# Camera hexacopter, 1600 mm class

**Who and why**
- Survey and security firms buy it through our dealers. They want one electric six-rotor aircraft that films for an hour and can carry other equipment instead.
- 200 a year. Works cost: EUR 6,000 at most, with camera and batteries.

**Flight**
- 1600 mm between opposite rotor axes.
- Take-off mass with camera: 10.4 kg.
- 65 minutes in the air without the camera.
- 5 kg payload in the camera's place.
- Lands at 1.5 m/s with full payload, undamaged.
- 44.4 V nominal on board; our dealers stock 22.2 V chargers.

**Camera**
- Picture stays steady and level up to 40° of bank.
- Looks straight down and 25° above the horizon, and pans 150° each way.

**Payload connection (existing equipment)**
- Four M3 screws at the corners of an 80 mm square, one corner pointing forward.
- M12 x 1 six-pole plug, 12 V, 3 A.

**Transport and field use**
- Packs into an estate car: no item over 1.1 x 0.9 x 0.6 m.
- One person readies it for flight without tools. Nothing may fit where it would make the aircraft uncontrollable.
- Batteries changed in five minutes with at most a screwdriver.
- Works in light rain; stored in damp sheds and dry offices.
- Batteries certified to UN 38.3 for shipping.

**Our shop**
- Aircraft and instrument workshop with composites, machining, printing, sheet work and electronics assembly. Suppliers cover castings, mouldings, forgings, extrusions, forming, coatings and standard parts.

**Design reasoning**

**An hour in the air**

Endurance and payload size everything else. With rotor axes on a 1600 mm circle, neighbours stand 800 mm apart. A 27 inch propeller (686 mm) leaves 114 mm between tips; a 30 inch one leaves 38 mm, which I don't want on arms that bend. Hover power goes as one over the diameter, so 24 inch propellers would raise 820 W to 920 W and cost seven minutes.

The 820 W is for 11.4 kg without camera. Each rotor lifts 18.6 N, which ideally takes 85 W, or 510 W for six; I assume 62% overall. 65 minutes at 820 W is 888 Wh: two bought six-cell packs of 22.2 V and 444 Wh in series, which give 44.4 V. They lie either side of the middle arms, so the weight stays central.

With 5 kg the aircraft weighs 16.4 kg, or 27 N a rotor. I estimate 47 N at 3000 rpm, 1.75 times the weight. Hover then takes about 0.83 N m a rotor and full speed 1.46, against a motor rated 1.0 and 1.9 at peak. A motor of 91 mm diameter gives that directly, so I need no gears. Two 6802 bearings, 10.5 mm between centres, carry the rotor; the lower takes the thrust against a shoulder. Bearings, windings, magnets and propellers are bought; we turn and mill base, bell and shaft.

**Arms that leave the body**

Fixed arms won't go in a car. Folding ones would be 565 mm long from a root at 290 mm radius. Folded down they pass the floor, 378 mm below; folded up they stand 943 mm high; swung sideways through 90° they still span 1.27 m. So the arms plug in. A spigot enters a socket 41 mm deep and a hand-tightened collar pulls its flange home. A key pin sets the angle. A second pin stands at 120° or 150° from it by the rotor's direction, so an arm can't enter a socket of the other hand. Power and signal join in the same movement, through a connector inside the spigot.

Full thrust bends the coupling with 47 N x 499 mm = 23 N m; I design for twice that. The arm is 6061 tube, 38 x 0.6 mm. At its root it sees 47 x 467 / 649 = 34 MPa, and about 100 at the edge of the rivet's hole, against 276 MPa yield. A 1 mm wall would add 0.35 kg over six arms for strength I don't need. Carbon tube would be lighter and stiffer, but the cost limit decides for aluminium here, and for moulded nylon over laid-up carbon in the body and pods.

**What nylon may and may not carry**

I could let the body shell hold the arms. But a 46 mm nylon stub with a 1.6 mm wall has about a fifteenth of the tube's bending stiffness when damp, and nylon swells. So the shell only keeps the weather out. Inside it, each socket runs into a 38 mm spar held by two brackets between a 1 mm tray and a 1.5 mm ring. Below the tray, two keels and two cross beams, 30 mm high, close it with the belly plate into a box that resists twist. Their feet pass through the shell's floor, so their screws don't clamp nylon, and the sockets sit in the stubs in elastic adhesive. The pods likewise are fairings: a milled mount on the tube's end carries the motor.

At 200 bodies and 1,200 pods a year, I expect moulds to pay; quotes must show it. Both are blow-moulded hollow in one piece, which asks for even walls and no inside features; openings are cut afterwards. The lid is vacuum-formed ABS. Frame plates, brackets and beams are laser-cut, which needs no tools. The opening under the lid is 224 mm wide, so the 222 mm frame goes in assembled.

**Coming down at 1.5 m/s**

16.4 kg at 1.5 m/s is 18.5 J. With the rotors still holding the weight, stiff legs that give 10 mm would peak at 920 N each. I bend each pair of legs from one 7075 tube, 20 x 1 mm, as a bow that springs about 29 mm: 18.5 J = 4 x 320 N x 29 mm / 2. Bending between the clamps is 320 x 299 / 270 = 354 MPa, against 503 MPa yield. Rubber bushes let the bow flex without bending the keels.

**A steady picture between spinning blades**

The camera hangs under the belly on three direct-drive motors, each rated 0.04 N m. The whole camera unit weighs about 0.6 kg, so even that mass 1 mm off an axis asks only 0.006 N m. I set the camera 4 mm sideways and 15 mm forward of the crossing of the yaw and roll axes, to balance the motors' weight. With the roll axis 166 mm up, the camera and its motors stay more than 100 mm off the ground in every pose. Four rubber balls isolate it all. The yaw arm is a closed box; I estimate its first mode near 79 Hz, above the propellers' 50 Hz. But their two blades pulse at twice their speed, 65 Hz in hover and up to 100 Hz, so what the balls let through at 79 Hz must be worked out. Fine loose cores twist through the hollow motors within end stops, which saves a slip ring.

**Wires, assembly, service**

The motors are rated 700 W each, 19.5 A on empty packs and 117 A for six, so battery plugs and fuse are rated 150 A. Each arm's wires run inside the spar and tube to a speed controller on the pod's cover. That cover can hang on its leads while they are unplugged.

The frame is screwed together with its electronics and lowered into the shell. Spars and sockets are pushed in from outside and bonded in a jig. The belly plate follows with the distribution board, then the landing gear, arms and camera. The packs go in last, through the lid, and their plugs last of all. Two quarter-turn latches close the lid. Each has a 22 mm wing, since a slotted head would call for a screwdriver before every flight. The wing can't pass the shell's 8 mm hole, so it is bonded into the latch's stem from outside.

**Check against the brief**

- 1600 mm, 44.4 V from 22.2 V packs, and the payload's screw pattern and plug: met. The 12 V supply gives 3.5 A, of which the pilot's camera takes 0.04 A.
- Mass with camera, 10.4 kg: missed. It is 12.0 kg with cables, the price of aluminium and nylon. Carbon arm tubes, body and pods can't save the 1.6 kg, which is about all that these parts weigh now, so frame, landing gear and packs must get lighter too. If the sums then miss 10.4 kg or EUR 6,000, the buyer must say which gives way.
- 65 minutes: to be tested. It is 65 on paper, to flat packs; with a fifth in reserve, 52. With the camera it is 59, or 47, short of the hour of filming, which is missed. Even 10.4 kg would only bring 47 x (12.0 / 10.4)^1.5 = 58, so the packs must also store more per kilogram.
- 5 kg payload: to be tested, on the estimated 47 N.
- Landing: to be tested. Level, the bows have a margin of 1.4. On one skid alone I estimate only 1.2 to 1.45 in the frame.
- Camera's tilt and pan: met in level flight by the motors' travel, from straight down to 45° up, and 165° each way. But at 25° up the middle of the view runs through blades at some 5° to 60°, 70° to 120° and beyond 130° off the nose.
- Level picture at 40° of bank: met, with 45° of roll looking ahead and 45° of tilt looking out to the low side, where 30° would fall 10° short. Tilted up, the camera stays within 58 mm of the roll axis, clear of the yaw arm at 64 mm, and its leads twist less than for the view straight down. Straight out to the low side an arm stands some 6° beside the middle of the view and the blades 6° under it. At some 20° to 50° off the nose, and again at 140° to 160°, the middle of the view runs through a rotor's blades. Whether these pictures, and those at 25° up, still serve is to be tested and asked of the buyer; if not, the camera needs another place. Steadiness to be tested.
- Packing: met. The body is 910 x 780 x 510 mm; an arm with its blades in line is 882 mm long.
- Ready for flight without tools: met. Arms, battery plugs and the lid's wing latches all go by hand. The gasket pushes back with 1.1 m x 5 mm x 5 kPa, about 28 N; a latch that took it all would need some 0.15 N m, or 7 N at each end of its wing.
- Nothing fits in a wrong place: met for arms and propellers, missed for aerials and inner plugs. The pins keep an arm out of a socket of the other hand. A swapped propeller would push down, which can tip the aircraft over at take-off and its blades into people. So each hand has its own screw circle in bell, propeller and clamp plate, 23 mm anticlockwise and 25 mm clockwise. On the wrong motor every hole is 1 mm off, and the screws have only 0.1 mm of play. But the control and telemetry aerials fit each other's SMA sockets, which can cost the control link; one pair must get a connector with another thread, such as TNC. Inside, the two middle arms' plugs on the board can be swapped, and so can the two GNSS antennas'; they need different keys, or leads that reach one place only.
- Battery change, rain and storage: to be tested. UN 38.3: to be tested, by the pack supplier's certificate.
- Cost: not costed; every piece needs a price before release. Aluminium tube, laser-cut sheet, moulded nylon, repeated pieces and bought drives serve it.

Three weak spots remain. I estimate the arms' first bending at 16 to 20 Hz. Hover turns the rotors at 32 to 38 Hz, so they pass through it on every start; the first machine must show that this is harmless. The airframe is bonded, so a damaged spar isn't a field repair. And the distribution board comes out only with the landing gear off.

The carbon parts and the lighter frame, landing gear and packs, which the mass and the hour of filming ask for, aren't in the model below; they must be worked out before its release.

design.py (build123d, millimetres) builds the pieces and their assembly, and ends with product, the parts list, where each made piece names the folder of its shop programs. Its other words: bodies: what moves as one, the first standing still; joins: how the copies of a body hold; joints: a tree, each at 0 in the pose drawn; after: joints that move first; holds_by: the pair that keeps a setting, or hand, or load; cables: drawn only; order: each copy with the way it comes from, and how far; show: about six seconds of the product at work; slings: cloth or cord fast to two bodies; yearly: how many are made in a year; spec: the ratings, loads, sizes and flows of such a product; drives: what moves each axis; tools: tool points with their payload; balances: it walks, flies, swims or balances. Part 1 of 4:

FILE: design.py
"""Camera hexacopter with a 1600 mm wheelbase, plug-in arms and a three-axis gimbal. The nose points to -y."""

import functools
import math

from build123d import *


# ---- Layout. Heights in the body and the arms count from the plane of the arms.
ARM_Z = 378
ROTOR_R = 800
ARM_ANGLES = [60 * k for k in range(6)]
PROP_ANGLES = [85, -1, 9, 99, -34, 31]
PLATE_T = 1.5
GLUE_GAP, PRESS, BEARING_FIT = 0.3, 0.02, 0.01  # on the diameter
LEAD_IN, EDGE_BREAK = 0.5, 0.3
CLEAR = {2: 2.4, 2.5: 2.9, 3: 3.4, 4: 4.5}  # clearance holes
PITCH = {2: 0.4, 2.5: 0.45, 3: 0.5, 4: 0.7, 6.35: 0.706, 8: 1.25, 12: 1}  # 6.35 is the 1/4-36 of an SMA socket
RIVET_NUT = {3: (5, 7, 0.8, 6), 8: (11, 12.5, 0.6, 13)}  # body, head, its thickness, length as set
ELASTIC_GAP = 1  # on the diameter, where polyurethane adhesive lets nylon move on metal

# ---- Body. Rows: y, half width, depth below and height above the arms
HULL_ROWS = [(-281, 36, 2, 2), (-279, 62, 10, 10), (-274, 85, 20, 18), (-265, 100, 30, 26), (-250, 111, 41, 33), (-225, 120, 53, 41), (-165, 130, 63, 53), (-80, 135, 65, 67),
             (0, 136, 65, 76), (100, 136, 65, 83), (160, 134, 64, 84), (216, 128, 59, 83.3), (235, 120, 51, 75), (250, 104, 38, 57), (258, 80, 20, 30), (261, 40, 3, 4)]
HULL_FULL_ABOVE, HULL_FULL_BELOW = 6, 4  # 2 would be an ellipse
SHELL_WALL = 1.6
STUB_END, STUB_D, STUB_STRAIGHT, STUB_BLEND = 290, 46, 20, 14
STUB_TAPER = [(100, 78), (170, 65), (240, 50)]  # radius from the middle, diameter
STUB_BORE, STUB_DEPTH, STUB_SCREW_R, STUB_SEAT, STUB_SEAT_D = 43, 15, 279, 22.6, 5.5
LID_HALF, LID_FRONT, LID_BOW, LID_REAR = 121, -164, 16, 192
LID_FRONT_R, LID_REAR_R = 14, 40
LID_T, LID_GAP, REBATE, REBATE_SPLAY, REBATE_LIP, LAND = 1.5, 1.2, 4.3, 35, 0.8, 9
SCOOP_Y, SCOOP_R = -110, 14  # a fingertip gets under the lid's edge at each side
GASKET_W, GASKET_T, GASKET_AT = 5, 4, 5.8
HINGE_X, HINGE_W, HINGE_D, HINGE_LEAF, HINGE_T, HINGE_SCREW, HINGE_PITCH = 37, 13, 5, 16, 1, 13, 7
HINGE_Y = LID_REAR + LID_GAP
HULL_TOP = max(row[3] for row in HULL_ROWS)
HINGE_Z = HULL_TOP - 0.14 + HINGE_D / 2  # the roof sags so much at the hinges
HINGE_HOLES = [(x + e * HINGE_PITCH / 2, HINGE_SCREW) for x in (-HINGE_X, HINGE_X) for e in (-1, 1)]
DOUBLER, DOUBLER_EDGE = (26, 11, 3), 2.4
LID_OPEN = 90
LATCH_Y, LATCH_Z, LATCH_D, LATCH_OUT, LATCH_IN = -12, 57, 8, 133, 109
WING, WING_HUB, WING_TANG = (22, 3, 9), (6, 3.6), (2.5, 6)  # length, thickness, height; diameter, height; square, depth
HOOK_IN, HOOK_OUT, HOOK_TIP, HOOK_T, HOOK_ROOT, HOOK_RAMP = 8, 11.2, 10.4, 3, -60, (11, 59)
RIB_T, RIB_PLAY, RIB_SOFFIT = 3, 1.5, LATCH_Z + LATCH_D / 2 + 0.5
STRINGER_X, STRINGER_T, STRINGER_FRONT, STRINGER_REAR, STRINGER_SOFFIT, STRINGER_TAIL = 103, 2, -136, 165, 40, 72
STAY_D, STAY_HOLE, STAY_KNOT, STAY_EYE, STAY_FOOT, STAY_HEAD, STAY_RUNS = 2, 2.6, 4.5, 3.2, 104, (110, 66), (38, 50)
NOSE_EYE_Y, NOSE_EYE_Z, NOSE_EYE_D, NOSE_EYE_L = -278.5, -14, 8, 20
LAMP_Y, LAMP_D, LAMP_L = HULL_ROWS[-1][0] + 0.5, 10, 12
ANTENNA_X, ANTENNA_Y, ANTENNA_D, ANTENNA_H = 101, 222, 62, 22
PEDESTAL_D, PEDESTAL_DRAFT, PEDESTAL_H = 21, 10, 22
STALK_D, STALK_L, STALK_THREAD, STALK_BORE = 12, 25, 8, 4.2  # the bore passes an MMCX plug
STALK_STUD, STALK_TIP, STALK_RELIEF = 12, 9, STALK_THREAD - 1.6
AERIAL_X, AERIAL_Y, AERIAL_D, AERIAL_L = 100, -100, 9, 60
# Panel sockets: thread, body (diameter, height), length of the barrel, nut (flats, height)
SMA, PAYLOAD = (6.35, (9, 6), 9.5, (8, 2)), (12, (15, 18), 11, (14, 2.5))

# ---- Frame inside the body
TUBE_D, TUBE_WALL = 38, 0.6
TUBE_BORE, BRACKET_BORE = TUBE_D - 2 * TUBE_WALL, TUBE_D + GLUE_GAP
BRACKET_W, BRACKET_H, BRACKET_T, BRACKET_SCREW, BRACKET_TAP = 42, 44, 6, 17, (6, 7.5)
CORNER_BRACKETS, LEG_Y, SADDLE_SCREW = (130, 162), 135, 18
# A keel and a cross beam run under the two screws of each slanting arm's inner bracket, so that no load crosses bare sheet
(KEEL_X, KEEL_HEAD), (BEAM_HEAD, BEAM_Y) = (tuple(Vector(CORNER_BRACKETS[0], s * BRACKET_SCREW).rotate(Axis.Z, ARM_ANGLES[1]))[:2] for s in (-1, 1))
SIDE_BRACKETS = (40, KEEL_X)
SIDE_SPAR_R, CORNER_SPAR_R, SPAR_END = 27, 124, 250
FRAME_HALF, FRAME_END, FRAME_CORNER, TRAY_T, KEEL_H = 111, 157, (16, 20), 1, 30
TRAY_TOP, RING_Z = -BRACKET_H / 2, BRACKET_H / 2
TRAY_Z, DECK = TRAY_TOP - TRAY_T, RING_Z + PLATE_T
BELLY = TRAY_Z - KEEL_H
# Two keels and two cross beams close tray and belly plate into a box, which carries a landing on one leg in torsion; two webs lead that on into the side spars.
# Their feet pass through the floor, so that no screw clamps nylon. Their heights count from the belly plate.
KEEL_T, KEEL_BAR, KEEL_SEAT, KEEL_RELIEF, CLOSE_HOLE = 6, 2.4, 6, 1.5, 3.2  # the relief passes the battery straps; close holes keep the joints from shifting
FOOT_W, FOOT_H, FOOT_HOLE, BOSS_H = 6, SHELL_WALL + 0.3, 10, 9
KEEL_FEET, BEAM_FOOT, BEAM_SCREW_Z, BEAM_TAP = (60, LEG_Y - SADDLE_SCREW, LEG_Y + SADDLE_SCREW), 25, 26, (7.5, 9)
WEB_T, WEB_TAB, WEB_TAB_X, TAB_PLAY = 0.8, 14, 56, 0.2
HATCH, HATCH_Y, HATCH_R, HATCH_LAP = (124, 188), -12, 16, 8
PACK_L, PACK_W, PACK_H, PACK_Y, PACK_PAD = 195, 65, 76, 60, 2
PACK_WINDOW, TRIM_WALL, TRIM_LAP = (PACK_L + 9, PACK_W + 8), 1, 2
RAIL_X = FRAME_HALF - 3.5
RAIL_POSTS = [(sx * RAIL_X, sy * PACK_Y) for sx in (-1, 1) for sy in (-1, 1)]  # they keep the ring's rails from buckling
STRAP_X, STRAP_W, STRAP_T = 80, 20, 1.2
BOARD_T, BOARD_POST = 1.6, 10
BOARD_Z = BELLY + BOARD_POST
BOARD_HALF, BOARD_END, BOARD_CORNER_R = 54, 72, 72
BOARD_HOLES = [(x, y) for x in (-47, 47) for y in (-42, 42)]
SIDE_OUTLET_R, CORNER_DROP_R, LEAD_PITCH, SIGNAL_OFFSET, EYE_OUTLET_X = 14, 113, 5, 12.5, 11
INLETS, INLET_PITCH = [(-4.8, 0, -90), (4.8, 0, -90), (0, -13, 0)], 7.2  # XT60: middle and angle
INLET_WINDOW, INLET_WINDOW_R = (46, 37), 8  # the mated XT60 plugs, 15.6 x 8.2 and 24 high, stand up through the tray
MODULE, MODULE_SCREW, PLUG, PLUG_LENGTH, PLUG_IN = (60, 40, 30), 16, (12.5, 26), 22, 8
CONTROLLER, CONTROLLER_Y, PAD_T = (64, 44, 22), 128, 4
MODULE_HOLES = [(-MODULE_SCREW, 0), (MODULE_SCREW, 0)]
RADIO, RADIO_X, RADIO_Y = (34, 44, 14), 21, -130
GNSS, GNSS_Z = (44, 32, 10), DECK + PAD_T + CONTROLLER[2]

# ---- Arm coupling. Lengths count from the socket's mouth
MOUTH_R = 301
COUPLING_THREAD, COUPLING_PITCH, COUPLING_BORE, COUPLING_DEPTH = 45, 1.5, 36, 41
THREAD_ALLOWANCE = 0.1  # on the pitch diameter of socket and of collar; hard anodising takes half, and leaves them within 6g and 6H
SLEEVE_D, SLEEVE_BORE, INSERT_SEAT = TUBE_BORE - GLUE_GAP, 34.9, 34
SOCKET_NECK, SOCKET_TAIL = TUBE_D, 24
SPIGOT_D, SPIGOT_L, SPIGOT_BORE = COUPLING_BORE - 0.09, 39.5, 31.5  # hard anodising takes 0.05 of the play
FLANGE_D, FLANGE_T = 43, 3.5
CUFF_D, CUFF_END, CUFF_BORE, SPIGOT_END = 40.5, 32, 38.8, 60
RECESS_CONE = 14  # the recess under the cuff runs out on a cone, which leads the arm's bending from the sleeve into the cuff
SEAL_D, SEAL_CORD, SEAL_AT, SEAL_GROOVE_D, SEAL_GROOVE_W = 33, 1.5, -15, 33.4, 2  # seal, spigot and thread run in silicone grease
KEY_D, KEY_L, KEY_AT, KEY_TOP, KEY_SLOT, KEY_DEPTH = 3, 8, -8, 21, 3.1, 10
HAND_L, HAND_ANGLES = 6, {1: 120, -1: 150}  # a second pin stands so far round from the key, by the rotor's hand, so that no arm enters a socket of the other hand
CLOCK_D, CLOCK_L, CLOCK_AT = 2, 4, -48
PLUG_RECESS, PLUG_L, CONTACT_L, RECEPTACLE_L = 7, 13, 6.5, 15  # the keys are in their slots before the contacts meet
COLLAR_D, COLLAR_FROM, COLLAR_TO = 54, -10.5, 7
LOCK_RING_D, LOCK_GROOVE_D = 42, 45.4
RIVET_R, RIVET_D, RIVET_HOLE, RIVET_GRIP = 350, 2.4, 2.5, 1.7

# ---- Motor mount, on the end of the arm tube
MOUNT_TOP, MOUNT_L, MOUNT_W, MOUNT_DECK, MOUNT_WALL, MOUNT_WEB_Y, MOUNT_CORNER = 51, 20, 55, 2.5, 1.5, 17, 3.2
MOUNT_D, MOUNT_GRIP = BRACKET_BORE + 2 * MOUNT_WALL, 2.4
TUBE_FROM, TUBE_TO = MOUTH_R + CUFF_END, ROTOR_R + MOUNT_L / 2

# ---- Pod, a fairing round the mount. Outline: radius, height, corner radius. Neck rows: x, half width, bottom, top
POD_TOP, POD_BOTTOM, POD_WALL = MOUNT_TOP - 0.5, -24, 1.5
POD_OUTLINE = [(55, POD_BOTTOM, 6), (52.5, 30, 20), (48.5, 39, 15), (47, POD_TOP, 4)]
NECK_ROWS = [(-100, 20, -20, 20), (-86, 20.7, -20.3, 21.2), (-73, 22, -20.7, 23.7), (-63, 24.2, -21.1, 27.5), (-55, 27.3, -21.6, 32.5), (-48, 31.3, -22, 37), (-41, 35, -22.2, 39), (-34, 36, -21.5, 38)]
NECK_END, NECK_BORE, NECK_DEPTH, NECK_BLEND = NECK_ROWS[0][0], TUBE_D + GLUE_GAP, 30, 16
POD_OPENING, POD_WINDOW, POD_WINDOW_R = 80, (MOUNT_L + 6, MOUNT_W + GLUE_GAP), 3
COVER_D, COVER_T, COVER_SCREW_R, COVER_SCREWS = 99, 0.8, 45.5, [45, 135, 225, 315]
COVER_Z = POD_BOTTOM - RIVET_NUT[3][2]
LEAD_R, GROMMET_D, GROMMET_BORE = 36, 10, 5.5
# The speed controller stands beside the tube, so that its leads have the room beyond the tube's mouth for their loops
ESC, ESC_Y, ESC_HOLES, ESC_PLAY = (50, 15, 32), 29.5, [(-18, 0), (18, 0)], 1
ESC_PLUG, ESC_PLUG_X, PHASE_PLUG, PHASE_PLUG_AT, ESC_PLUG_IN = (15, 6, 16), 13, (5, 13, 13), (18, 13), 4

# ---- Motor. Heights count from the top of the mount
MOTOR_D, MOTOR_SCREW_R, MOTOR_SCREWS = 91, 24.5, [75, 105, 255, 285]
BEARING_6802 = (15, 24, 5)
LOWER_BEARING, UPPER_BEARING = 5.5, 16
WAVE_D, WAVE_BORE, WAVE_T, WAVE_ROOM, WAVE_SQUEEZE = 23.6, 20.4, 0.25, 1.2, 0.3  # a wave washer preloads the upper bearing, which slides in its seat until its retaining compound has cured
BASE_D, BASE_FLANGE, BASE_COLUMN, BASE_SPOKE, BASE_RIM = 58, 6, 28, 20, 1.8
BASE_TOP = UPPER_BEARING + BEARING_6802[2]
STATOR_D, STATOR_BORE, STATOR_H, STATOR_SLOTS, COIL = 81, 56, 8, 36, 2.5
MAGNETS, MAGNET_W, MAGNET_T, AIR_GAP = 42, 4.8, 2.5, 0.5
RING_BORE, RING_FROM, RING_TO = 87, 1.5, 19.5
BELL_UNDER, BELL_FLOOR, BELL_RIM, BELL_CONE, BELL_SEAT = 21.5, 22.4, 24, 29, 36
BELL_RECESS_D, BELL_RECESS = 32.4, 26
BELL_HUB, BELL_RIBS, RIB_W, RIB_ROOT_R, RIB_TIP_R, RIB_CORNER = 30, 30, 1.1, 17.5, MOTOR_D / 2 + 1.5, 1.3
VENT_D, VENT_R = 4, 39
SHAFT_SEAT, SHAFT_HEAD, SHAFT_HEAD_T, SHAFT_BORE, SHAFT_FLOOR, PILOT_D, PILOT_H, SHAFT_PRESS = 17, 18, 1.5, 12, 12, 15, 4, 0.06
SHAFT_END = LOWER_BEARING + 0.3
CAP_D, CAP_T = 17.5, 2

# ---- Propeller, 27 x 9 inches, of carbon laminate. Rows: radius, leading edge, trailing edge, blade angle, thickness, rise
BLADE_ROWS = [(0, 19, -19, 0, 4.1, 0), (18, 18, -19, 1, 4.2, 0), (38, 18, -23, 13, 4.5, 0), (62, 22, -32, 20, 4.6, 0), (95, 26, -37, 20, 4.5, 0), (160, 24, -32, 14.5, 4, -1),
              (230, 20, -24, 10.5, 3.2, -2), (300, 15, -16, 8, 2.4, -3), (335, 11, -12, 7, 2, -4), (343, 7, -10, 7, 1.6, -4)]
BLADE_EDGE, BLADE_CAMBER = 0.9, 0.04
HUB_D, HUB_T = 32, 4.5
PROP_SCREW_R = {1: 11.5, -1: 12.5}  # by the rotor's hand, so that no screw goes through a propeller of the other hand
PROP_SCREWS, PROP_HOLE, PROP_TAP = [45, 135, 225, 315], 3.2, (6.5, 8)
CLAMP_D, CLAMP_T = 31, 2

# ---- Landing gear. Heights count from the floor.
SKID_X, SKID_Z, SKID_D, SKID_L, SKID_WALL, FOOT_D, FOOT_T = 379, 8, 13, 904, 0.8, 16, 3
LEG_D, LEG_WALL, LEG_LEAN, LEG_STRAIGHT, LEG_R, LEG_BEND = 20, 1, 5, 25, 320, 50
TEE_W, TEE_TOP, TEE_SLEEVE_D, TEE_SLEEVE_L, TEE_PLUG_L, TEE_BORE = 20, 12, 15, 40, 20, 15
TEE_SKID_BORE, TEE_LEAD_IN, TEE_FLOOR = SKID_D + 0.1, 0.3, TEE_TOP - 2
BELLY_Z = ARM_Z + BELLY - PLATE_T
BUSH_D, BUSH_SQUEEZE = 24, 0.5
SADDLE_T, SADDLE_W, SADDLE_H, SADDLE_EAR = 12, 44, 13.5, 4
SADDLE_BORE, SADDLE_WALL, SADDLE_SLIT, LUG_W, LUG_L, LUG_SCREW = BUSH_D - BUSH_SQUEEZE, 1.5, 2.5, 12, 20, -16.5
LEG_Z = BELLY_Z - SADDLE_H
LEG_TOP_BEND = 90 - LEG_LEAN - LEG_BEND
LEG_KNEE_Z = SKID_Z + (TEE_TOP + LEG_STRAIGHT) * math.cos(math.radians(LEG_LEAN)) + LEG_R * (math.cos(math.radians(LEG_TOP_BEND)) - math.sin(math.radians(LEG_LEAN)))
LEG_TOP_R = (LEG_Z - LEG_KNEE_Z) / (1 - math.cos(math.radians(LEG_TOP_BEND)))
SADDLES = [(x, y) for y in (-LEG_Y, LEG_Y) for x in (-KEEL_X, KEEL_X)]
GEAR_HOLES = [(x, y + e) for x, y in SADDLES for e in (-SADDLE_SCREW, SADDLE_SCREW)]
FOOT_HOLES = [(a * x, b * y) for x, y in ((KEEL_X, KEEL_FEET[0]), (BEAM_FOOT, BEAM_Y)) for a in (-1, 1) for b in (-1, 1)]

# ---- Gimbal. Its yaw and roll axes meet at GIMBAL_Y, GIMBAL_Z; the camera stands off that point against the weight of the pitch and roll motors.
GIMBAL_Y, GIMBAL_Z = -62, 166
CAMERA_X, CAMERA_Y = 4, -15
MOUNT_SQUARE, MOUNT_POST = 80, 40
MOUNT_HOLES = [(MOUNT_SQUARE / math.sqrt(2) * a, MOUNT_SQUARE / math.sqrt(2) * b) for a, b in ((1, 0), (0, 1), (-1, 0), (0, -1))]
FEED_X, FEED_Y, FEED_D, FEED_PLUG = -10, -96, 4, (15, 24)
DAMPER_XY, DAMPER_D, DAMPER_H, DAMPER_NECK, DAMPER_BORE, DAMPER_LIP = 43, 17, 16, 8, 5, 1.5
KEEPER_D, KEEPER_T, KEEPER_TRAVEL = 12, 3, 3
DAMPER_LOW, DAMPER_HIGH = -PLATE_T - DAMPER_LIP, DAMPER_H + PLATE_T + DAMPER_LIP
KEEPER_Z = DAMPER_HIGH + KEEPER_TRAVEL
DAMPERS = [(x * DAMPER_XY, y * DAMPER_XY) for x in (-1, 1) for y in (-1, 1)]
UPPER_PLATE_Z = BELLY_Z - MOUNT_POST - PLATE_T
LOWER_PLATE_Z = UPPER_PLATE_Z - DAMPER_H - PLATE_T
LOWER_PLATE, LOWER_NOTCH, LOWER_WAIST = (122, 106), (72, 6), (44, 62)
DRIVER, DRIVER_Y, UNIT_HOLES, IMU = (40, 22, 9), FEED_Y - GIMBAL_Y, [(-14, 0), (14, 0)], (18, 14, 3)
SENDER, SENDER_Y, SENDER_FINS, FIN_T, FIN_H, VIDEO_AERIAL = (36, 24, 20), 31, 8, 1, 12, (7, 13)
UNIT_SCREWS = [(x, y + at) for at in (DRIVER_Y, SENDER_Y) for x, y in UNIT_HOLES]
SERVO_D, SERVO_H, SERVO_BASE, SERVO_BORE, STATOR_SCREW_R, ROTOR_SCREW_R, SERVO_TAP = 35, 14, 5, 8, 12, 8, 4.5
SERVO_SCREWS, SERVO_LEAD_R, SERVO_LEAD_D = [60, 180, 300], 9.5, 5
STRIP_T, STRIP_W, STRIP_R, STRIP_PAD = 4, 18, 5, 24  # the yoke
YAW_W, YAW_DEPTH, YAW_R, YAW_WALL, YAW_COVER, YAW_T = 18, 20, 8.5, 1.2, 1, 8  # the arm, a closed box with a pad at each end
YAW_BULKHEAD, YAW_SLOT, YAW_SLOT_FLOOR, YAW_LEADS, YAW_FILLET, YAW_TAP = 6, 6, -4, 14, 3.2, (5, 6.5)
CAMERA_W, CAMERA_L, CAMERA_WALL, CAMERA_CHAMFER, CAMERA_CORNER, CAMERA_SCREW = 58, 70, 1.3, 5, 9.3, 24.7
CAMERA_RADIUS, CAMERA_TAP = 2, (6, 7.5)
BEZEL_T, HOOD_D, GLASS_D, GLASS_T, WINDOW_D = 6, 50, 42, 1.5, 36
BLOCK_W, BLOCK_L, BLOCK_TOP, BLOCK_Y, BLOCK_SCREWS = 36, 54, 20, 7, [-14, 18]
BEARING_684 = (4, 9, 4)
PIVOT_HOLE = BEARING_684[0] - PRESS
BOSS_D, BOSS_L, BOSS_SEAT, BOSS_WAIST, BOSS_GROOVE = 19.5, 15, 17, 13, (1, 5)
YOKE_LEFT, YOKE_RIGHT, YOKE_BACK, YOKE_CORNER = CAMERA_X - CAMERA_W / 2 - SERVO_H, CAMERA_X + CAMERA_W / 2 + BOSS_L + 0.5, CAMERA_Y + 62, 22
ROLL_FACE = YOKE_BACK + STRIP_T
YAW_BACK, YAW_CORNER = ROLL_FACE + SERVO_H, 20
YAW_FACE = LOWER_PLATE_Z - SERVO_H - GIMBAL_Z
YAW_UNDER, YAW_FRONT, YAW_LOW = YAW_FACE - YAW_DEPTH, 13, SERVO_D / 2 + 1
# Inner faces of the yoke and of the arm's box, from end to end
YOKE_PATH = [(YOKE_LEFT, CAMERA_Y), (YOKE_LEFT, YOKE_BACK - YOKE_CORNER), (YOKE_LEFT + YOKE_CORNER, YOKE_BACK), (YOKE_RIGHT - YOKE_CORNER, YOKE_BACK), (YOKE_RIGHT, YOKE_BACK - YOKE_CORNER), (YOKE_RIGHT, CAMERA_Y)]
YAW_PATH = [(YAW_FRONT, YAW_UNDER), (YAW_BACK - YAW_CORNER, YAW_UNDER), (YAW_BACK, YAW_UNDER - YAW_CORNER), (YAW_BACK, YAW_LOW)]
STRIP_WAY, WAY_D, WAY_PAD, LINER_BORE = SERVO_BORE + 0.5, 10, 24, 7
# The cable way through the middle of the yoke's slanting part
YOKE_WAY = Plane((YOKE_LEFT + YOKE_CORNER / 2, YOKE_BACK - YOKE_CORNER / 2, 0), z_dir=(-1, 1, 0))
LINERS = (YAW_T + SERVO_H + STRIP_T, STRIP_T + SERVO_H + PLATE_T)  # in the yaw and roll motors, and in the pitch motor
MOTOR_CAP_D, MOTOR_CAP_H, MOTOR_CAP_WALL, MOTOR_CAP_WAY, MOTOR_CAP_DEPTH, MOTOR_CAP_NOTCH = 36, 15, 1.2, 7, 11, 5.2


# ---- Helpers

def around(radius, angles):
    return [(radius * math.cos(math.radians(a)), radius * math.sin(math.radians(a))) for a in angles]


def outline(points, radius=0):
    """A polygon with rounded corners; a point's third number is its own radius."""
    with BuildSketch(mode=Mode.PRIVATE) as plan:
        with BuildLine():
            Polyline([p[:2] for p in points], close=True)
        make_face()
        for p in points:
            if corner := p[2] if len(p) > 2 else radius:
                fillet(plan.vertices().sort_by_distance((*p[:2], 0))[0], corner)
    return plan.sketch


def quadrants(points):
    """An outline that is symmetric both ways, from its points in the first quadrant."""
    half = [*points, *((-x, y) for x, y in points[::-1])]
    return half + [(-x, -y) for x, y in half]


def mirrored(points):
    """The points of an outline, with x turned round."""
    return [(-x, *rest) for x, *rest in points[::-1]]


def section(outside, inside, axis="Z"):
    """The half section of a round piece. Both contours are (diameter, position) and run the same way."""
    points = [(d / 2, at) for d, at in outside + inside[::-1]]
    return Face(Wire.make_polygon([(r, 0, at) if axis == "Z" else (at, r, 0) for r, at in points]))


def rod(d, start, end):
    return Solid.make_cylinder(d / 2, abs(end - start), Plane.XY.offset(min(start, end)))


def bore(d, length, lead_in):
    """A through hole about the origin, along z, with a chamfer at each end."""
    half = [(d + 2 * lead_in, length / 2), (d, length / 2 - lead_in)]
    return Solid.revolve(section(half + [(size, -at) for size, at in half[::-1]], [(0, length / 2), (0, -length / 2)]), 360, Axis.Z)


def tapped(d, thread, depth):
    """A blind tapped hole toward -z, with its drill's point."""
    core = d - PITCH[d]
    return Solid.revolve(section([(d, 0), (d, -thread), (core, -thread), (core, -depth)], [(0, 0), (0, -depth - 0.3 * core)]), 360, Axis.Z)


def smooth(rows, count):
    """Rows at even steps, on curves that pass through the given ones and never overshoot them."""
    steps = [math.hypot(b[0] - a[0], max(abs(v - u) for u, v in zip(a[1:], b[1:]))) ** 0.7 for a, b in zip(rows, rows[1:])]
    rates = [[(v - u) / h for u, v in zip(a, b)] for a, b, h in zip(rows, rows[1:], steps)]
    slopes = [rates[0], *([2 * p * q / (p + q) if p * q > 0 else 0 for p, q in zip(a, b)] for a, b in zip(rates, rates[1:])), rates[-1]]
    out = []
    for i in range(count):
        s, k = i * sum(steps) / (count - 1), 0
        while k < len(steps) - 1 and s > steps[k]:
            s, k = s - steps[k], k + 1
        t, h = s / steps[k], steps[k]
        out.append([(1 + 2 * t) * (1 - t) ** 2 * a + t * (1 - t) ** 2 * h * p + t * t * (3 - 2 * t) * b + t * t * (t - 1) * h * q for a, b, p, q in zip(rows[k], rows[k + 1], slopes[k], slopes[k + 1])])
    return out


# ---- Body

@functools.cache
def hull(inset=0):
    """The body's smooth form, or the form that lies so far inside it."""
    count, grid, wires = 32, [], []
    for y, half, below, above in smooth(HULL_ROWS, 30):
        ring = []
        for k in range(count):
            s, c = math.sin(2 * math.pi * k / count), -math.cos(2 * math.pi * k / count)
            full = HULL_FULL_ABOVE if c > 0 else HULL_FULL_BELOW
            r = (abs(s) ** full + abs(c) ** full) ** (-1 / full)
            ring.append(Vector(half * r * s, y, (above - below) / 2 + (above + below) / 2 * r * c))
        grid.append(ring)
    for i, ring in enumerate(grid):
        if i in (0, len(grid) - 1):
            inward = [Vector(0, -1 if i else 1, 0)] * count
        else:
            inward = [(ring[(k + 1) % count] - ring[k - 1]).cross(grid[i + 1][k] - grid[i - 1][k]).normalized() for k in range(count)]
        wires.append(Wire(Edge.make_spline([p + way * inset for p, way in zip(ring, inward)], periodic=True, parameters=list(range(count + 1)))))
    return Solid.make_loft(wires)


@functools.cache
def roof(x, y, inset=0):
    """The point of the hull's top over x, y, and its normal."""
    return max(hull(inset).find_intersection_points(Axis((x, y, 0), (0, 0, 1))), key=lambda hit: hit[0].Z)


@functools.cache
def lid_plan(grow=0):
    half, front, rear = LID_HALF + grow, LID_FRONT - grow, LID_REAR + grow
    with BuildSketch(mode=Mode.PRIVATE) as plan:
        with BuildLine():
            ThreePointArc((-half, front + LID_BOW), (0, front), (half, front + LID_BOW))
            Polyline((half, front + LID_BOW), (half, rear), (-half, rear), (-half, front + LID_BOW))
        make_face()
        fillet(plan.vertices().group_by(Axis.Y)[-1], LID_REAR_R + grow)
        fillet(plan.vertices().group_by(Axis.Y)[0], LID_FRONT_R + grow)
    return plan.sketch.face()


def lid_column(grow=0):
    return Solid.extrude(Pos(Z=25) * lid_plan(grow), (0, 0, 100))


def round_lid(grow, inset, count):
    """Even steps along a line beside the lid's edge, on the hull: point, normal, and the way out along the surface."""
    rim = lid_plan(grow).outer_wire()
    for k in range(count):
        flat = rim.position_at(k / count)
        point, normal = roof(flat.X, flat.Y, inset)
        out = rim.tangent_at(k / count).cross(normal).normalized()
        yield point, normal, out * math.copysign(1, out.dot(flat))


@functools.cache
def rebate(inset=0):
    """The recess in which the lid lies flush, with its two finger scoops. Its wall is splayed, so that the shell keeps an even thickness."""
    splay, rings, count = math.radians(REBATE_SPLAY), [], 96
    for point, normal, out in round_lid(LID_GAP, 0, count):
        lip = REBATE_LIP + LID_T * math.tan(math.acos(normal.Z))  # the lid is trimmed upright, so its edge wants more room where the hull is steep
        edge, wall = point + out * (lip + inset / math.cos(splay)), normal + out * math.tan(splay)
        low, high = edge - wall * (REBATE + 4), edge + wall * 2
        rings.append((Vector(low.X * 0.8, low.Y * 0.8, 20), low, high, Vector(high.X, high.Y, 110)))
    wires = [Wire(Edge.make_spline(list(ring), periodic=True, parameters=list(range(count + 1)))) for ring in zip(*rings)]
    top, depth = SCOOP_R + inset / math.cos(splay) + 2 * math.tan(splay), REBATE + 10
    scoops = [Solid.make_cone(top - depth * math.tan(splay), top, depth, Plane(point, z_dir=normal).offset(2 - depth)) for point, normal in (roof(s * LID_HALF, SCOOP_Y) for s in (-1, 1))]
    return Solid.make_loft(wires, ruled=True) + scoops - hull(REBATE + inset)


@functools.cache
def fuselage(inset=0):
    """The closed form of the body with its six stubs, or the room inside it."""
    root, end = STUB_TAPER[0][0], STUB_END - inset
    flank = [(x, d / 2 - inset) for x, d in (*STUB_TAPER, (STUB_END - STUB_STRAIGHT, STUB_D + 0.3), (end, STUB_D))]
    with BuildSketch(mode=Mode.PRIVATE) as half:
        with BuildLine():
            Spline(flank)
            Polyline(flank[-1], (end, 0), (root, 0), flank[0])
        make_face()
    stub = Solid.revolve(half.face().rotate(Axis.X, -90), 360, Axis.X)
    top, foot = PEDESTAL_D / 2 - inset, PEDESTAL_H * math.tan(math.radians(PEDESTAL_DRAFT))
    pedestal = Solid.make_cone(top + foot, top, PEDESTAL_H, Plane.XY.offset(HULL_TOP - inset - PEDESTAL_H))
    recess = rebate(inset)
    with BuildPart(mode=Mode.PRIVATE) as body:
        add(hull(inset))
        with PolarLocations(0, len(ARM_ANGLES)):
            add(stub)
        skin = body.faces().sort_by(SortBy.AREA)[-1].edges()
        fillet([e for f in body.faces().filter_by(GeomType.REVOLUTION) for e in f.edges().filter_by(GeomType.BSPLINE) if e in skin], STUB_BLEND + inset)
        split(bisect_by=Plane.XY.offset(BELLY + inset))
        with Locations((-ANTENNA_X, ANTENNA_Y), (ANTENNA_X, ANTENNA_Y)):
            add(pedestal)
        add(recess, mode=Mode.SUBTRACT)
    return body.part


def hatch_plan():
    """The opening in the floor, through which the distribution board comes out on the belly plate."""
    with BuildSketch(mode=Mode.PRIVATE) as plan:
        with Locations((0, HATCH_Y)):
            RectangleRounded(*HATCH, HATCH_R)
    return plan.sketch


def shell_holes():
    """Each drilled hole of the shell: mouth, direction, diameter, depth."""
    up, down = (0, 0, 1), (0, 0, -1)
    floor = [(p, FOOT_HOLE) for p in (*GEAR_HOLES, *FOOT_HOLES, (0, GIMBAL_Y + MOUNT_HOLES[3][1]))] + [((s * AERIAL_X, AERIAL_Y), SMA[0] + 0.15) for s in (-1, 1)]
    holes = [((*p, BELLY), up, d, SHELL_WALL + 1) for p, d in floor]
    for (x, y), screw in zip(around(1, ARM_ANGLES), around(STUB_SCREW_R, ARM_ANGLES)):
        holes += [((x * STUB_END, y * STUB_END, 0), (-x, -y, 0), STUB_BORE, STUB_DEPTH), ((*screw, STUB_D / 2), down, CLEAR[2.5], SHELL_WALL + 1)]
    for s in (-1, 1):
        holes += [((s * ANTENNA_X, ANTENNA_Y, HULL_TOP), down, RIVET_NUT[STALK_THREAD][0], SHELL_WALL + 1), ((s * LATCH_OUT, LATCH_Y, LATCH_Z), (-s, 0, 0), LATCH_D + 0.2, 9)]
    holes += [((x, HINGE_Y + y, HULL_TOP + 0.5), down, CLEAR[2], SHELL_WALL + 2) for x, y in HINGE_HOLES]
    return holes + [((0, NOSE_EYE_Y - 3, NOSE_EYE_Z), (0, 1, 0), NOSE_EYE_D + 0.2, 14), ((0, HULL_ROWS[-1][0], 0), (0, -1, 0), LAMP_D + 0.2, SHELL_WALL + 2)]


def make_body_shell():
    skin, room, opening, hatch = fuselage(), fuselage(SHELL_WALL), lid_column(-LAND), Pos(Z=BELLY) * hatch_plan()
    with BuildPart() as shell:
        add(skin)
        add(opening, mode=Mode.SUBTRACT)
        add(room, mode=Mode.SUBTRACT)
        extrude(hatch, 2 * SHELL_WALL, both=True, mode=Mode.SUBTRACT)
        add([Solid.make_cylinder(d / 2, depth + 1, Plane(Vector(at) - Vector(way), z_dir=way)) for at, way, d, depth in shell_holes()], mode=Mode.SUBTRACT)
        with PolarLocations(STUB_SCREW_R, len(ARM_ANGLES)):
            add(rod(STUB_SEAT_D, STUB_SEAT, STUB_D), mode=Mode.SUBTRACT)
    return shell.part


def make_lid():
    column = lid_column()
    with BuildPart() as lid:
        add(hull())
        add(column, mode=Mode.INTERSECT)
        add(hull(LID_T), mode=Mode.SUBTRACT)
        with Locations([(x, HINGE_Y - y, HULL_TOP) for x, y in HINGE_HOLES]):
            Hole(CLEAR[2] / 2, 5)
    return lid.part


def under_lid(xs, ys):
    """The height to which a rib may reach between these places."""
    return min(roof(x, y, LID_T)[0].Z for x in xs for y in ys) - 0.1


def rib_plan(crown, below):
    """A rib's outline: a curve that follows the lid, and the corners under it from its last end to its first."""
    with BuildSketch(mode=Mode.PRIVATE) as plan:
        with BuildLine():
            Spline(crown)
            Polyline(crown[-1], *below, crown[0])
        make_face()
    return plan.sketch


def cross_rib_plan(half, ys, end):
    return rib_plan([(half * k / 8, under_lid([half * abs(k) / 8], ys)) for k in range(-8, 9)], end + [(-x, z) for x, z in end[::-1]])


def make_lid_rib():
    """Stiffens the lid; the latches' hooks swing over the ledges at its ends."""
    root, tip, ledge = LATCH_IN - HOOK_T - RIB_PLAY, LATCH_IN + RIB_PLAY, LATCH_Z + math.sqrt(HOOK_IN ** 2 - (RIB_T / 2) ** 2)
    plan = cross_rib_plan(root, [LATCH_Y - RIB_T / 2, LATCH_Y + RIB_T / 2], [(root, ledge), (tip, ledge), (tip, RIB_SOFFIT)])
    with BuildPart() as rib:
        extrude(plan, RIB_T, dir=(0, 0, 1))
    return rib.part


def make_lid_stringer():
    """Carries the latches' pull to the lid's front edge, past the end of a battery. The lid's rib bears on the floor of its slot."""
    stations = [STRINGER_FRONT + (STRINGER_REAR - STRINGER_FRONT) * k / 12 for k in range(13)]
    crown = [(y, under_lid([STRINGER_X + STRINGER_T / 2], [y])) for y in stations]
    plan = rib_plan(crown, [(STRINGER_REAR, STRINGER_TAIL), (LATCH_Y, STRINGER_SOFFIT), (STRINGER_FRONT, STRINGER_SOFFIT)])
    with BuildPart() as stringer:
        extrude(plan, STRINGER_T, dir=(0, 0, 1))
        with Locations((LATCH_Y, RIB_SOFFIT)):
            Box(RIB_T + GLUE_GAP, HULL_TOP, 4 * STRINGER_T, align=(Align.CENTER, Align.MIN, Align.CENTER), mode=Mode.SUBTRACT)
        with Locations(STAY_HEAD):
            Hole(STAY_HOLE / 2)
    return stringer.part


def make_lid_stay():
    """A cord, knotted under the frame ring and tied through a stringer. It is taut when the lid stands upright, so that wind and hand never pry at the hinges."""
    hinge, (low, high), (head_y, head_z), bend = Vector(HINGE_Y, HINGE_Z), STAY_RUNS, STAY_HEAD, 4
    taut = ((Vector(STAY_HEAD) - hinge).rotate(Axis.Z, -LID_OPEN) + hinge - Vector(STAY_FOOT, DECK)).length
    rear = (taut - (head_z - DECK) + STAY_FOOT + head_y + (8 - 2 * math.pi) * bend) / 2
    with BuildPart() as stay:
        with BuildLine(Plane.YZ):
            FilletPolyline((STAY_FOOT, RING_Z - 1), (STAY_FOOT, low), (rear, low), (rear, high), (head_y, high), (head_y, head_z - 2 * STAY_EYE), radius=bend)
        with BuildSketch(Plane((0, STAY_FOOT, RING_Z - 1))):
            Circle(STAY_D / 2)
        sweep()
        with Locations((0, STAY_FOOT, RING_Z)):
            Cylinder(STAY_KNOT / 2, STAY_KNOT, align=(Align.CENTER, Align.CENTER, Align.MAX))
        with Locations((0, head_y, head_z - STAY_EYE)):
            Torus(STAY_EYE, STAY_D / 2, rotation=(90, 0, 0))
        with Locations((0, head_y, head_z - 2 * STAY_EYE - 1)):
            Cylinder(STAY_KNOT / 2, STAY_KNOT)
    return stay.part


def doubler_plan():
    with BuildSketch(mode=Mode.PRIVATE) as plan:
        with Locations((0, -DOUBLER_EDGE)):
            RectangleRounded(*DOUBLER[:2], 2, align=(Align.CENTER, Align.MIN))
    return plan.sketch


def make_hinge_doubler():
    """Bonded under the lid or the shell, where it takes a leaf's two screws and spreads their pull."""
    plan = doubler_plan()
    with BuildPart() as doubler:
        extrude(plan, DOUBLER[2])
        with GridLocations(HINGE_PITCH, 0, 2, 1):
            Hole(1)
    return doubler.part


def make_lid_front_rib():
    """Across the stringers' ends; it holds the middle of the lid's front edge on the gasket."""
    half = STRINGER_X + STRINGER_T / 2
    plan = cross_rib_plan(half, [STRINGER_FRONT - STRINGER_T], [(half, STRINGER_SOFFIT)])
    with BuildPart() as rib:
        extrude(plan, STRINGER_T, dir=(0, 0, 1))
    return rib.part


def make_lid_gasket():
    """A strip on the land, at its free height; the lid squeezes it by about 30%."""
    corners = [(-GASKET_W / 2, 0), (GASKET_W / 2, 0), (GASKET_W / 2, GASKET_T), (-GASKET_W / 2, GASKET_T)]
    sections = [[point + out * across + normal * up for across, up in corners] for point, normal, out in round_lid(-GASKET_AT, REBATE, 240)]
    runs = [[Edge.make_spline(list(line)) for line in zip(*(sections + sections)[k:k + 7])] for k in range(0, len(sections), 6)]
    with BuildPart() as gasket:
        add(Solid(Shell([Face.make_surface_from_curves(a, b) for edges in runs for a, b in zip(edges, edges[1:] + edges[:1])])))
    return gasket.part


def make_hinge_leaf(fixed):
    """One half of a friction hinge about x. The fixed half has the two outer knuckles and the pin."""
    way, inner = (1 if fixed else -1), HINGE_W / 2
    with BuildPart() as leaf:
        with Locations((0, way * HINGE_LEAF / 2, (HINGE_T - HINGE_D) / 2)):
            Box(HINGE_W, HINGE_LEAF, HINGE_T)
        Cylinder(HINGE_D / 2, HINGE_W, rotation=(0, 90, 0))
        if fixed:
            Box(inner + 0.2, HINGE_D + 0.4, 2 * HINGE_D, mode=Mode.SUBTRACT)
            Cylinder(1, HINGE_W, rotation=(0, 90, 0))
        else:
            with GridLocations(HINGE_W, 0, 2, 1):
                Box(inner, HINGE_D + 0.4, 2 * HINGE_D, mode=Mode.SUBTRACT)
            Cylinder(1.02, HINGE_W, rotation=(0, 90, 0), mode=Mode.SUBTRACT)
        with Locations([(e * HINGE_PITCH / 2, way * HINGE_SCREW) for e in (-1, 1)]):
            Hole(CLEAR[2] / 2)
    return leaf.part


def make_latch_barrel():
    """Bonded into the side wall, and bedded in adhesive under the land of the gasket."""
    with BuildPart() as barrel:
        revolve(section([(LATCH_D, 0.1), (LATCH_D, LATCH_OUT - LATCH_IN + 0.4)], [(5.1, 0.1), (5.1, LATCH_OUT - LATCH_IN - 2), (6.6, LATCH_OUT - LATCH_IN - 2), (6.6, LATCH_OUT - LATCH_IN + 0.4)]), Axis.Z)
    return barrel.part


def make_latch_cam():
    """Stem along z, with a square socket for the wing. The hook's 17 degree ramp draws the lid down by up to 2.4; shut, the ledge at +x pulls through the axis and cannot turn it."""
    head = LATCH_OUT - LATCH_IN
    with BuildPart() as cam:
        revolve(section([(5, 0), (5, head - 1.9), (6.5, head - 1.9), (6.5, head + 0.4)], [(0, 0), (0, head + 0.4)]), Axis.Z)
        with BuildSketch():
            with BuildLine():
                outer = CenterArc((0, 0), HOOK_OUT, HOOK_ROOT, HOOK_RAMP[1] - HOOK_ROOT)
                inner = CenterArc((0, 0), HOOK_IN, HOOK_ROOT, HOOK_RAMP[0] - HOOK_ROOT)
                ramp = ThreePointArc(inner @ 1, *around((HOOK_IN + HOOK_TIP) / 2, [sum(HOOK_RAMP) / 2]), *around(HOOK_TIP, HOOK_RAMP[1:]))
                Line(ramp @ 1, outer @ 1)
                Line(inner @ 0, outer @ 0)
            make_face()
            Circle(3)
            with PolarLocations(HOOK_OUT / 2 - 0.25, 1, HOOK_ROOT):
                Rectangle(HOOK_OUT - 0.5, 4)
        extrude(amount=-HOOK_T)
        with Locations((0, 0, head + 0.4)):
            Box(WING_TANG[0] + 0.1, WING_TANG[0] + 0.1, 2 * WING_TANG[1], mode=Mode.SUBTRACT)
    return cam.part


def make_latch_wing():
    """Turns the latch by hand, and lies fore and aft when it is shut. It is wider than the shell's hole, so it is bonded into the cam's stem from outside."""
    foot, (d, rise), (side, depth) = LATCH_OUT - LATCH_IN + 0.4, WING_HUB, WING_TANG
    with BuildPart() as wing:
        add(rod(d, foot, foot + rise + 1))
        with BuildSketch(Plane.XY.offset(foot + rise)):
            SlotOverall(*WING[:2], rotation=90)
        extrude(amount=WING[2])
        with Locations((0, 0, foot + 0.2 - depth)):
            Box(side, side, depth, align=(Align.CENTER, Align.CENTER, Align.MIN))
    return wing.part


STALK_OUT = [(STALK_RELIEF, STALK_L + STALK_TIP), (STALK_THREAD, STALK_L + STALK_TIP - 0.8), (STALK_THREAD, STALK_L + 2), (STALK_RELIEF, STALK_L + 2), (STALK_RELIEF, STALK_L), (STALK_D, STALK_L),
             (STALK_D, 0), (STALK_RELIEF, 0), (STALK_RELIEF, -2), (STALK_THREAD, -2), (STALK_THREAD, 0.8 - STALK_STUD), (STALK_RELIEF, -STALK_STUD)]


def make_antenna_stalk():
    with BuildPart() as stalk:
        revolve(section(STALK_OUT, [(STALK_BORE, STALK_L + STALK_TIP), (STALK_BORE, -STALK_STUD)]), Axis.Z)
    return stalk.part


def make_antenna():
    contour = outline([(0, 0, 0), (9, 0, 0), (ANTENNA_D / 2, 3, 4), (ANTENNA_D / 2, ANTENNA_H - 2, 6), (12, ANTENNA_H, 60), (0, ANTENNA_H, 0)])
    with BuildPart() as antenna:
        revolve(Plane.XZ * contour, Axis.Z)
        Hole(STALK_THREAD / 2, STALK_TIP + 1.5)
    return antenna.part


def make_aerial():
    """A whip with an SMA plug at z = 0, hanging down."""
    with BuildPart() as aerial:
        revolve(section([(AERIAL_D, 0), (AERIAL_D, -14), (AERIAL_D - 1.5, -16), (AERIAL_D - 2.5, 1.5 - AERIAL_L), (AERIAL_D - 5, -AERIAL_L)], [(0, 0), (0, -AERIAL_L)]), Axis.Z)
        Hole(SMA[0] / 2, SMA[2] - 3)
    return aerial.part


def make_panel_unit(d, length):
    """A round unit with a lens at z = 0, bonded into the shell: the pilot's camera, the status lamp."""
    with BuildPart() as unit:
        revolve(section([(d - 3, 0.8), (d - 2, 0), (d, 0), (d, -length)], [(0, 1.2), (0, -length)]), Axis.Z)
    return unit.part


# ---- Frame

BRACKET_PLACES = [Rot(Z=a) * Pos(X=r) for a in ARM_ANGLES for r in (CORNER_BRACKETS if a % 180 else SIDE_BRACKETS)]
BRACKET_HOLES = [tuple((place * Pos(Y=s * BRACKET_SCREW)).position)[:2] for place in BRACKET_PLACES for s in (-1, 1)]
FRAME_HOLES = BRACKET_HOLES + RAIL_POSTS
KEEL_HOLES = [(a * x, b * y) for x, y in ((KEEL_X, BRACKET_SCREW), (KEEL_X, KEEL_HEAD), (BEAM_HEAD, BEAM_Y)) for a in (-1, 1) for b in (-1, 1)]  # one screw goes through keel or beam and tray into a bracket
TRAY_HOLES = [p for p in FRAME_HOLES if all(math.dist(p, q) > 1 for q in KEEL_HOLES)]
WEB_Y = (BRACKET_W + WEB_T) / 2
FRAME_PLAN = quadrants([(FRAME_HALF, FRAME_END - FRAME_CORNER[1]), (FRAME_HALF - FRAME_CORNER[0], FRAME_END)])


def signal_side(angle):
    """The signal pair runs on the side of the power leads that is farther from the batteries."""
    return SIGNAL_OFFSET * (-1 if angle % 180 == 120 else 1)


def bracket_plan():
    with BuildSketch(mode=Mode.PRIVATE) as plan:
        RectangleRounded(BRACKET_W, BRACKET_H, 1)
        Circle(BRACKET_BORE / 2, mode=Mode.SUBTRACT)
    return plan.sketch

def make_root_bracket():
    plan = Plane.YZ * bracket_plan()
    with BuildPart() as bracket:
        extrude(plan, BRACKET_T / 2, both=True)
        chamfer([e for e in bracket.edges().group_by(Axis.X)[-1] if e.is_closed], LEAD_IN)
        with Locations(Pos(Z=BRACKET_H / 2), Pos(Z=-BRACKET_H / 2) * Rot(X=180)):
            with GridLocations(0, 2 * BRACKET_SCREW, 1, 2):
                add(tapped(3, *BRACKET_TAP), mode=Mode.SUBTRACT)
    return bracket.part


def corner_windows():
    """Between the two brackets of each slanting arm."""
    with BuildSketch(mode=Mode.PRIVATE) as windows:
        with Locations([Rot(Z=a) * Pos(X=sum(CORNER_BRACKETS) / 2) for a in ARM_ANGLES if a % 180]):
            RectangleRounded(22, 24, 6)
    return windows.sketch


def make_frame_ring():
    """Ties the tops of the root brackets round the two batteries; its ends are the shelves of the avionics."""
    with BuildPart() as ring:
        with BuildSketch():
            add(outline(FRAME_PLAN, 6))
            with GridLocations(0, 2 * PACK_Y, 1, 2):
                RectangleRounded(*PACK_WINDOW, 4, mode=Mode.SUBTRACT)
            RectangleRounded(22, 34, 5, mode=Mode.SUBTRACT)
            with GridLocations(sum(SIDE_BRACKETS), 0, 2, 1):
                RectangleRounded(30, 32, 7, mode=Mode.SUBTRACT)
            with GridLocations(KEEL_X + FRAME_HALF - 4, 0, 2, 1):
                RectangleRounded(17, 34, 6, mode=Mode.SUBTRACT)
            with Locations((0, CONTROLLER_Y)):
                RectangleRounded(CONTROLLER[0] - 12, CONTROLLER[1] - 12, 5, mode=Mode.SUBTRACT)
            with Locations((0, RADIO_Y)):
                RectangleRounded(56, 34, 6, mode=Mode.SUBTRACT)
            add(corner_windows(), mode=Mode.SUBTRACT)
            with Locations(FRAME_HOLES + MODULE_HOLES):
                Circle(CLEAR[3] / 2, mode=Mode.SUBTRACT)
            with Locations([(s * STRINGER_X, STAY_FOOT) for s in (-1, 1)]):
                Circle(STAY_HOLE / 2, mode=Mode.SUBTRACT)
        extrude(amount=PLATE_T)
    return ring.part


def make_window_trim():
    """A rubber channel round the edge of a battery's window."""
    with BuildPart() as trim:
        for grow, start, height in ((-TRIM_WALL, -TRIM_WALL, PLATE_T + 2 * TRIM_WALL), (0, 0, PLATE_T)):
            with BuildSketch(Plane.XY.offset(start)):
                RectangleRounded(*(size + 2 * TRIM_LAP for size in PACK_WINDOW), 4 + TRIM_LAP)
                RectangleRounded(*(size + 2 * grow for size in PACK_WINDOW), 4 + grow, mode=Mode.SUBTRACT)
            extrude(amount=height, mode=Mode.ADD if grow else Mode.SUBTRACT)
    return trim.part


def truss(bars, blocks):
    """A symmetric frame with round inside corners, from one half: bars from point to point, and blocks from corner to corner."""
    with BuildSketch(mode=Mode.PRIVATE) as plan:
        for start, end in bars:
            SlotCenterPoint((Vector(start) + Vector(end)) / 2, end, KEEL_BAR)
        for left, low, right, high in blocks:
            with Locations((left, low)):
                Rectangle(right - left, high - low, align=Align.MIN)
        mirror(about=Plane.YZ)
        offset(amount=1)
        offset(amount=-1)
    return plan.sketch


SEAT_Z, SEAT_HALF, BEAM_END = KEEL_H - KEEL_SEAT, 4, KEEL_X - KEEL_T / 2
KNEE, EAVES = FOOT_H + KEEL_BAR / 2 + 1, KEEL_H - KEEL_RELIEF - KEEL_BAR / 2


def foot_block(at):
    return at - FOOT_W / 2, 0, at + FOOT_W / 2, BOSS_H


def keel_plan():
    """The belly plate is its lower chord."""
    inner, middle, outer = KEEL_FEET
    side, corner = BRACKET_SCREW + SEAT_HALF, KEEL_HEAD - SEAT_HALF
    bars = [((0, EAVES), (corner, EAVES)), ((side, EAVES - 1), (inner - 1.5, KNEE)), ((inner + 1.5, KNEE), (corner, EAVES - 1)), ((KEEL_HEAD + SEAT_HALF + 1, EAVES), (middle - 1.5, BOSS_H - 2)),
            ((middle + 1.5, BOSS_H - 2), (BEAM_Y, EAVES)), ((BEAM_Y + 2, EAVES), (outer, BOSS_H - 2)), ((middle, KNEE), (outer, KNEE))]
    return truss(bars, [(BRACKET_SCREW - SEAT_HALF, SEAT_Z, side + 2, KEEL_H), (corner - 2, SEAT_Z, BEAM_Y + 4, KEEL_H), (BEAM_Y - 4, BEAM_SCREW_Z - 4, BEAM_Y + 4, KEEL_H), *map(foot_block, KEEL_FEET)])


def make_keel():
    """Stands on a front and a rear leg saddle, and carries three root brackets."""
    plan = Plane.YZ * keel_plan()
    with BuildPart() as keel:
        extrude(plan, KEEL_T / 2, both=True)
        with Locations([Pos(Y=s * y) * Rot(X=180) for y in KEEL_FEET for s in (-1, 1)]):
            add(tapped(3, *BRACKET_TAP), mode=Mode.SUBTRACT)
        with Locations([(0, s * y, KEEL_H) for y in (BRACKET_SCREW, KEEL_HEAD) for s in (-1, 1)]):
            Hole(CLOSE_HOLE / 2, KEEL_SEAT + 1)
        with Locations([Pos(0, s * BEAM_Y, BEAM_SCREW_Z) * Rot(Y=90) for s in (-1, 1)]):
            Hole(CLOSE_HOLE / 2, KEEL_T)
    return keel.part


def beam_plan():
    foot, head = BEAM_FOOT, BEAM_HEAD - SEAT_HALF
    bars = [((0, EAVES), (head, EAVES)), ((0, EAVES), (foot - 1.5, KNEE)), ((foot + 1.5, KNEE), (head, EAVES - 1))]
    return truss(bars, [(head - 2, SEAT_Z, BEAM_END, KEEL_H), (BEAM_HEAD + SEAT_HALF, BEAM_SCREW_Z - 4, BEAM_END, KEEL_H), foot_block(foot)])


def make_cross_beam():
    """Between the keels, over a leg bow. Cables pass under its middle."""
    plan = Plane.XZ * beam_plan()
    with BuildPart() as beam:
        extrude(plan, KEEL_T / 2, both=True)
        with Locations([Pos(X=s * BEAM_FOOT) * Rot(X=180) for s in (-1, 1)]):
            add(tapped(3, *BRACKET_TAP), mode=Mode.SUBTRACT)
        with Locations([Pos(s * BEAM_END, 0, BEAM_SCREW_Z) * Rot(Y=90 * s) for s in (-1, 1)]):
            add(tapped(3, *BEAM_TAP), mode=Mode.SUBTRACT)
        with Locations([(s * BEAM_HEAD, 0, KEEL_H) for s in (-1, 1)]):
            Hole(CLOSE_HOLE / 2, KEEL_SEAT + 1)
    return beam.part


def make_spar_web():
    """Stands with its tabs in the tray, under the ring, and is bonded to the sides of the side arms' four brackets. It also screens their leads from a battery."""
    end, high = SIDE_BRACKETS[1] + BRACKET_T / 2, BRACKET_H - TRIM_WALL - TAB_PLAY
    with BuildPart() as web:
        with BuildSketch():
            Rectangle(2 * end, high, align=(Align.CENTER, Align.MIN))
            with GridLocations(2 * WEB_TAB_X, 0, 2, 1):
                Rectangle(WEB_TAB, 2 * TRAY_T)
            with Locations([(x, high / 2) for x in (-sum(SIDE_BRACKETS) / 2, -SIDE_BRACKETS[0] / 2 + 2, SIDE_BRACKETS[0] / 2 - 2, sum(SIDE_BRACKETS) / 2)]):
                Circle(13, mode=Mode.SUBTRACT)
        extrude(amount=WEB_T)
    return web.part


def make_battery_tray():
    """The top of the box: the bars between the windows under the batteries slant, so that they carry its shear."""
    pitch, near, far, bar = 24, PACK_Y - 26, PACK_Y + 26, 4.5
    triangles = [outline([(k * pitch - pitch + bar, base), (k * pitch + pitch - bar, base), (k * pitch, tip)], 3) for k in range(-2, 3) for base, tip in [(far, near) if k % 2 else (near, far)]]
    with BuildPart() as tray:
        with BuildSketch():
            add(outline(FRAME_PLAN, 6))
            RectangleRounded(*INLET_WINDOW, INLET_WINDOW_R, mode=Mode.SUBTRACT)
            with GridLocations(sum(SIDE_BRACKETS), 0, 2, 1):
                RectangleRounded(28, 28, 8, mode=Mode.SUBTRACT)
            with GridLocations(KEEL_X + FRAME_HALF - 2, 0, 2, 1):
                RectangleRounded(19, 34, 6, mode=Mode.SUBTRACT)
            with GridLocations(0, FRAME_END + BEAM_Y - 2, 1, 2):
                RectangleRounded(96, 26, 8, mode=Mode.SUBTRACT)
            with GridLocations(0, 2 * (far + 18), 1, 2):
                RectangleRounded(56, 20, 8, mode=Mode.SUBTRACT)
            add(corner_windows(), mode=Mode.SUBTRACT)
            with PolarLocations(0, 2):
                add(triangles, mode=Mode.SUBTRACT)
            with GridLocations(0, 2 * PACK_Y, 1, 2):
                with GridLocations(2 * STRAP_X, PACK_W + STRAP_T, 2, 2):
                    SlotOverall(STRAP_W + 0.6, 2 * STRAP_T, mode=Mode.SUBTRACT)
            with Locations([Rot(Z=a) * Pos(CORNER_DROP_R, 0.4 * signal_side(a)) for a in ARM_ANGLES if a % 180]):
                SlotOverall(26, 12, rotation=90, mode=Mode.SUBTRACT)
            with GridLocations(2 * WEB_TAB_X, 2 * WEB_Y, 2, 2):
                Rectangle(WEB_TAB + TAB_PLAY, WEB_T + TAB_PLAY, mode=Mode.SUBTRACT)
            with Locations(FRAME_HOLES):
                Circle(CLOSE_HOLE / 2, mode=Mode.SUBTRACT)
        extrude(amount=TRAY_T)
    return tray.part


def make_belly_plate():
    """Closes the hatch, and is the bottom of the box. It carries the distribution board inside and the payload outside. Its outline and windows have their edges broken on both faces."""
    half, rear, front = HATCH[0] / 2 + HATCH_LAP, HATCH_Y + HATCH[1] / 2 + HATCH_LAP, BEAM_Y + 5
    inner, outer, far = KEEL_X - SADDLE_T / 2, KEEL_X + SADDLE_T / 2, KEEL_FEET[2] + 5
    side = [(inner, -front), (inner, -far), (outer, -far), (outer, -KEEL_FEET[0] + 8), (half, -KEEL_FEET[0] + 34), (half, KEEL_FEET[0] - 34), (outer, KEEL_FEET[0] - 8), (outer, far), (inner, far), (inner, front)]
    bay = [(BEAM_FOOT + 14, BEAM_Y - 3), (inner - 2, BEAM_Y - 3), (inner - 2, rear - 4)]
    with BuildPart() as plate:
        with BuildSketch():
            add(outline(side + mirrored(side), 4))
            add([outline(corners, 4) for corners in (bay, mirrored(bay), [(BEAM_FOOT - 6, BEAM_Y - 3), (6 - BEAM_FOOT, BEAM_Y - 3), (-half + 16, rear), (half - 16, rear)])], mode=Mode.SUBTRACT)
            with Locations((FEED_X, FEED_Y)):
                Circle(PAYLOAD[0] / 2 + 0.1, mode=Mode.SUBTRACT)
            with Locations(*BOARD_HOLES, *GEAR_HOLES, *FOOT_HOLES, *((x, y + GIMBAL_Y) for x, y in MOUNT_HOLES)):
                Circle(CLOSE_HOLE / 2, mode=Mode.SUBTRACT)
        extrude(amount=PLATE_T)
    return plate.part


def make_tube(d, wall, length, hole_d=0, above=(), below=()):
    """A tube along +x, with holes in its upper and its lower wall."""
    with BuildPart() as tube:
        with BuildSketch(Plane.YZ):
            Circle(d / 2)
            Circle(d / 2 - wall, mode=Mode.SUBTRACT)
        extrude(amount=length)
        for x, end in (*((x, d) for x in above), *((x, -d) for x in below)):
            with Locations((x, 0)):
                add(rod(hole_d, 0, end), mode=Mode.SUBTRACT)
    return tube.part


def make_side_spar():
    return make_tube(TUBE_D, TUBE_WALL, SPAR_END - SIDE_SPAR_R)


def make_corner_spar():
    return make_tube(TUBE_D, TUBE_WALL, SPAR_END - CORNER_SPAR_R)


def board_plan():
    """Its corners are cut square to the four slanting arms."""
    c, s = math.cos(math.radians(60)), math.sin(math.radians(60))
    return quadrants([(BOARD_HALF, (BOARD_CORNER_R - c * BOARD_HALF) / s), ((BOARD_CORNER_R - s * BOARD_END) / c, BOARD_END)])


def make_distribution_board():
    with BuildPart() as board:
        with BuildSketch():
            add(outline(board_plan()))
            with Locations(BOARD_HOLES):
                Circle(1.6, mode=Mode.SUBTRACT)
        extrude(amount=BOARD_T)
    return board.part


def make_case(size, radius=3, holes=()):
    """The outside of a bought unit, standing on z = 0, with M3 holes underneath."""
    with BuildPart() as case:
        with BuildSketch():
            RectangleRounded(*size[:2], radius)
        extrude(amount=size[2])
        fillet(case.edges().group_by(Axis.Z)[-1], radius / 2)
        for at in holes:
            with Locations(at):
                Hole(1.5, 6)
    return case.part
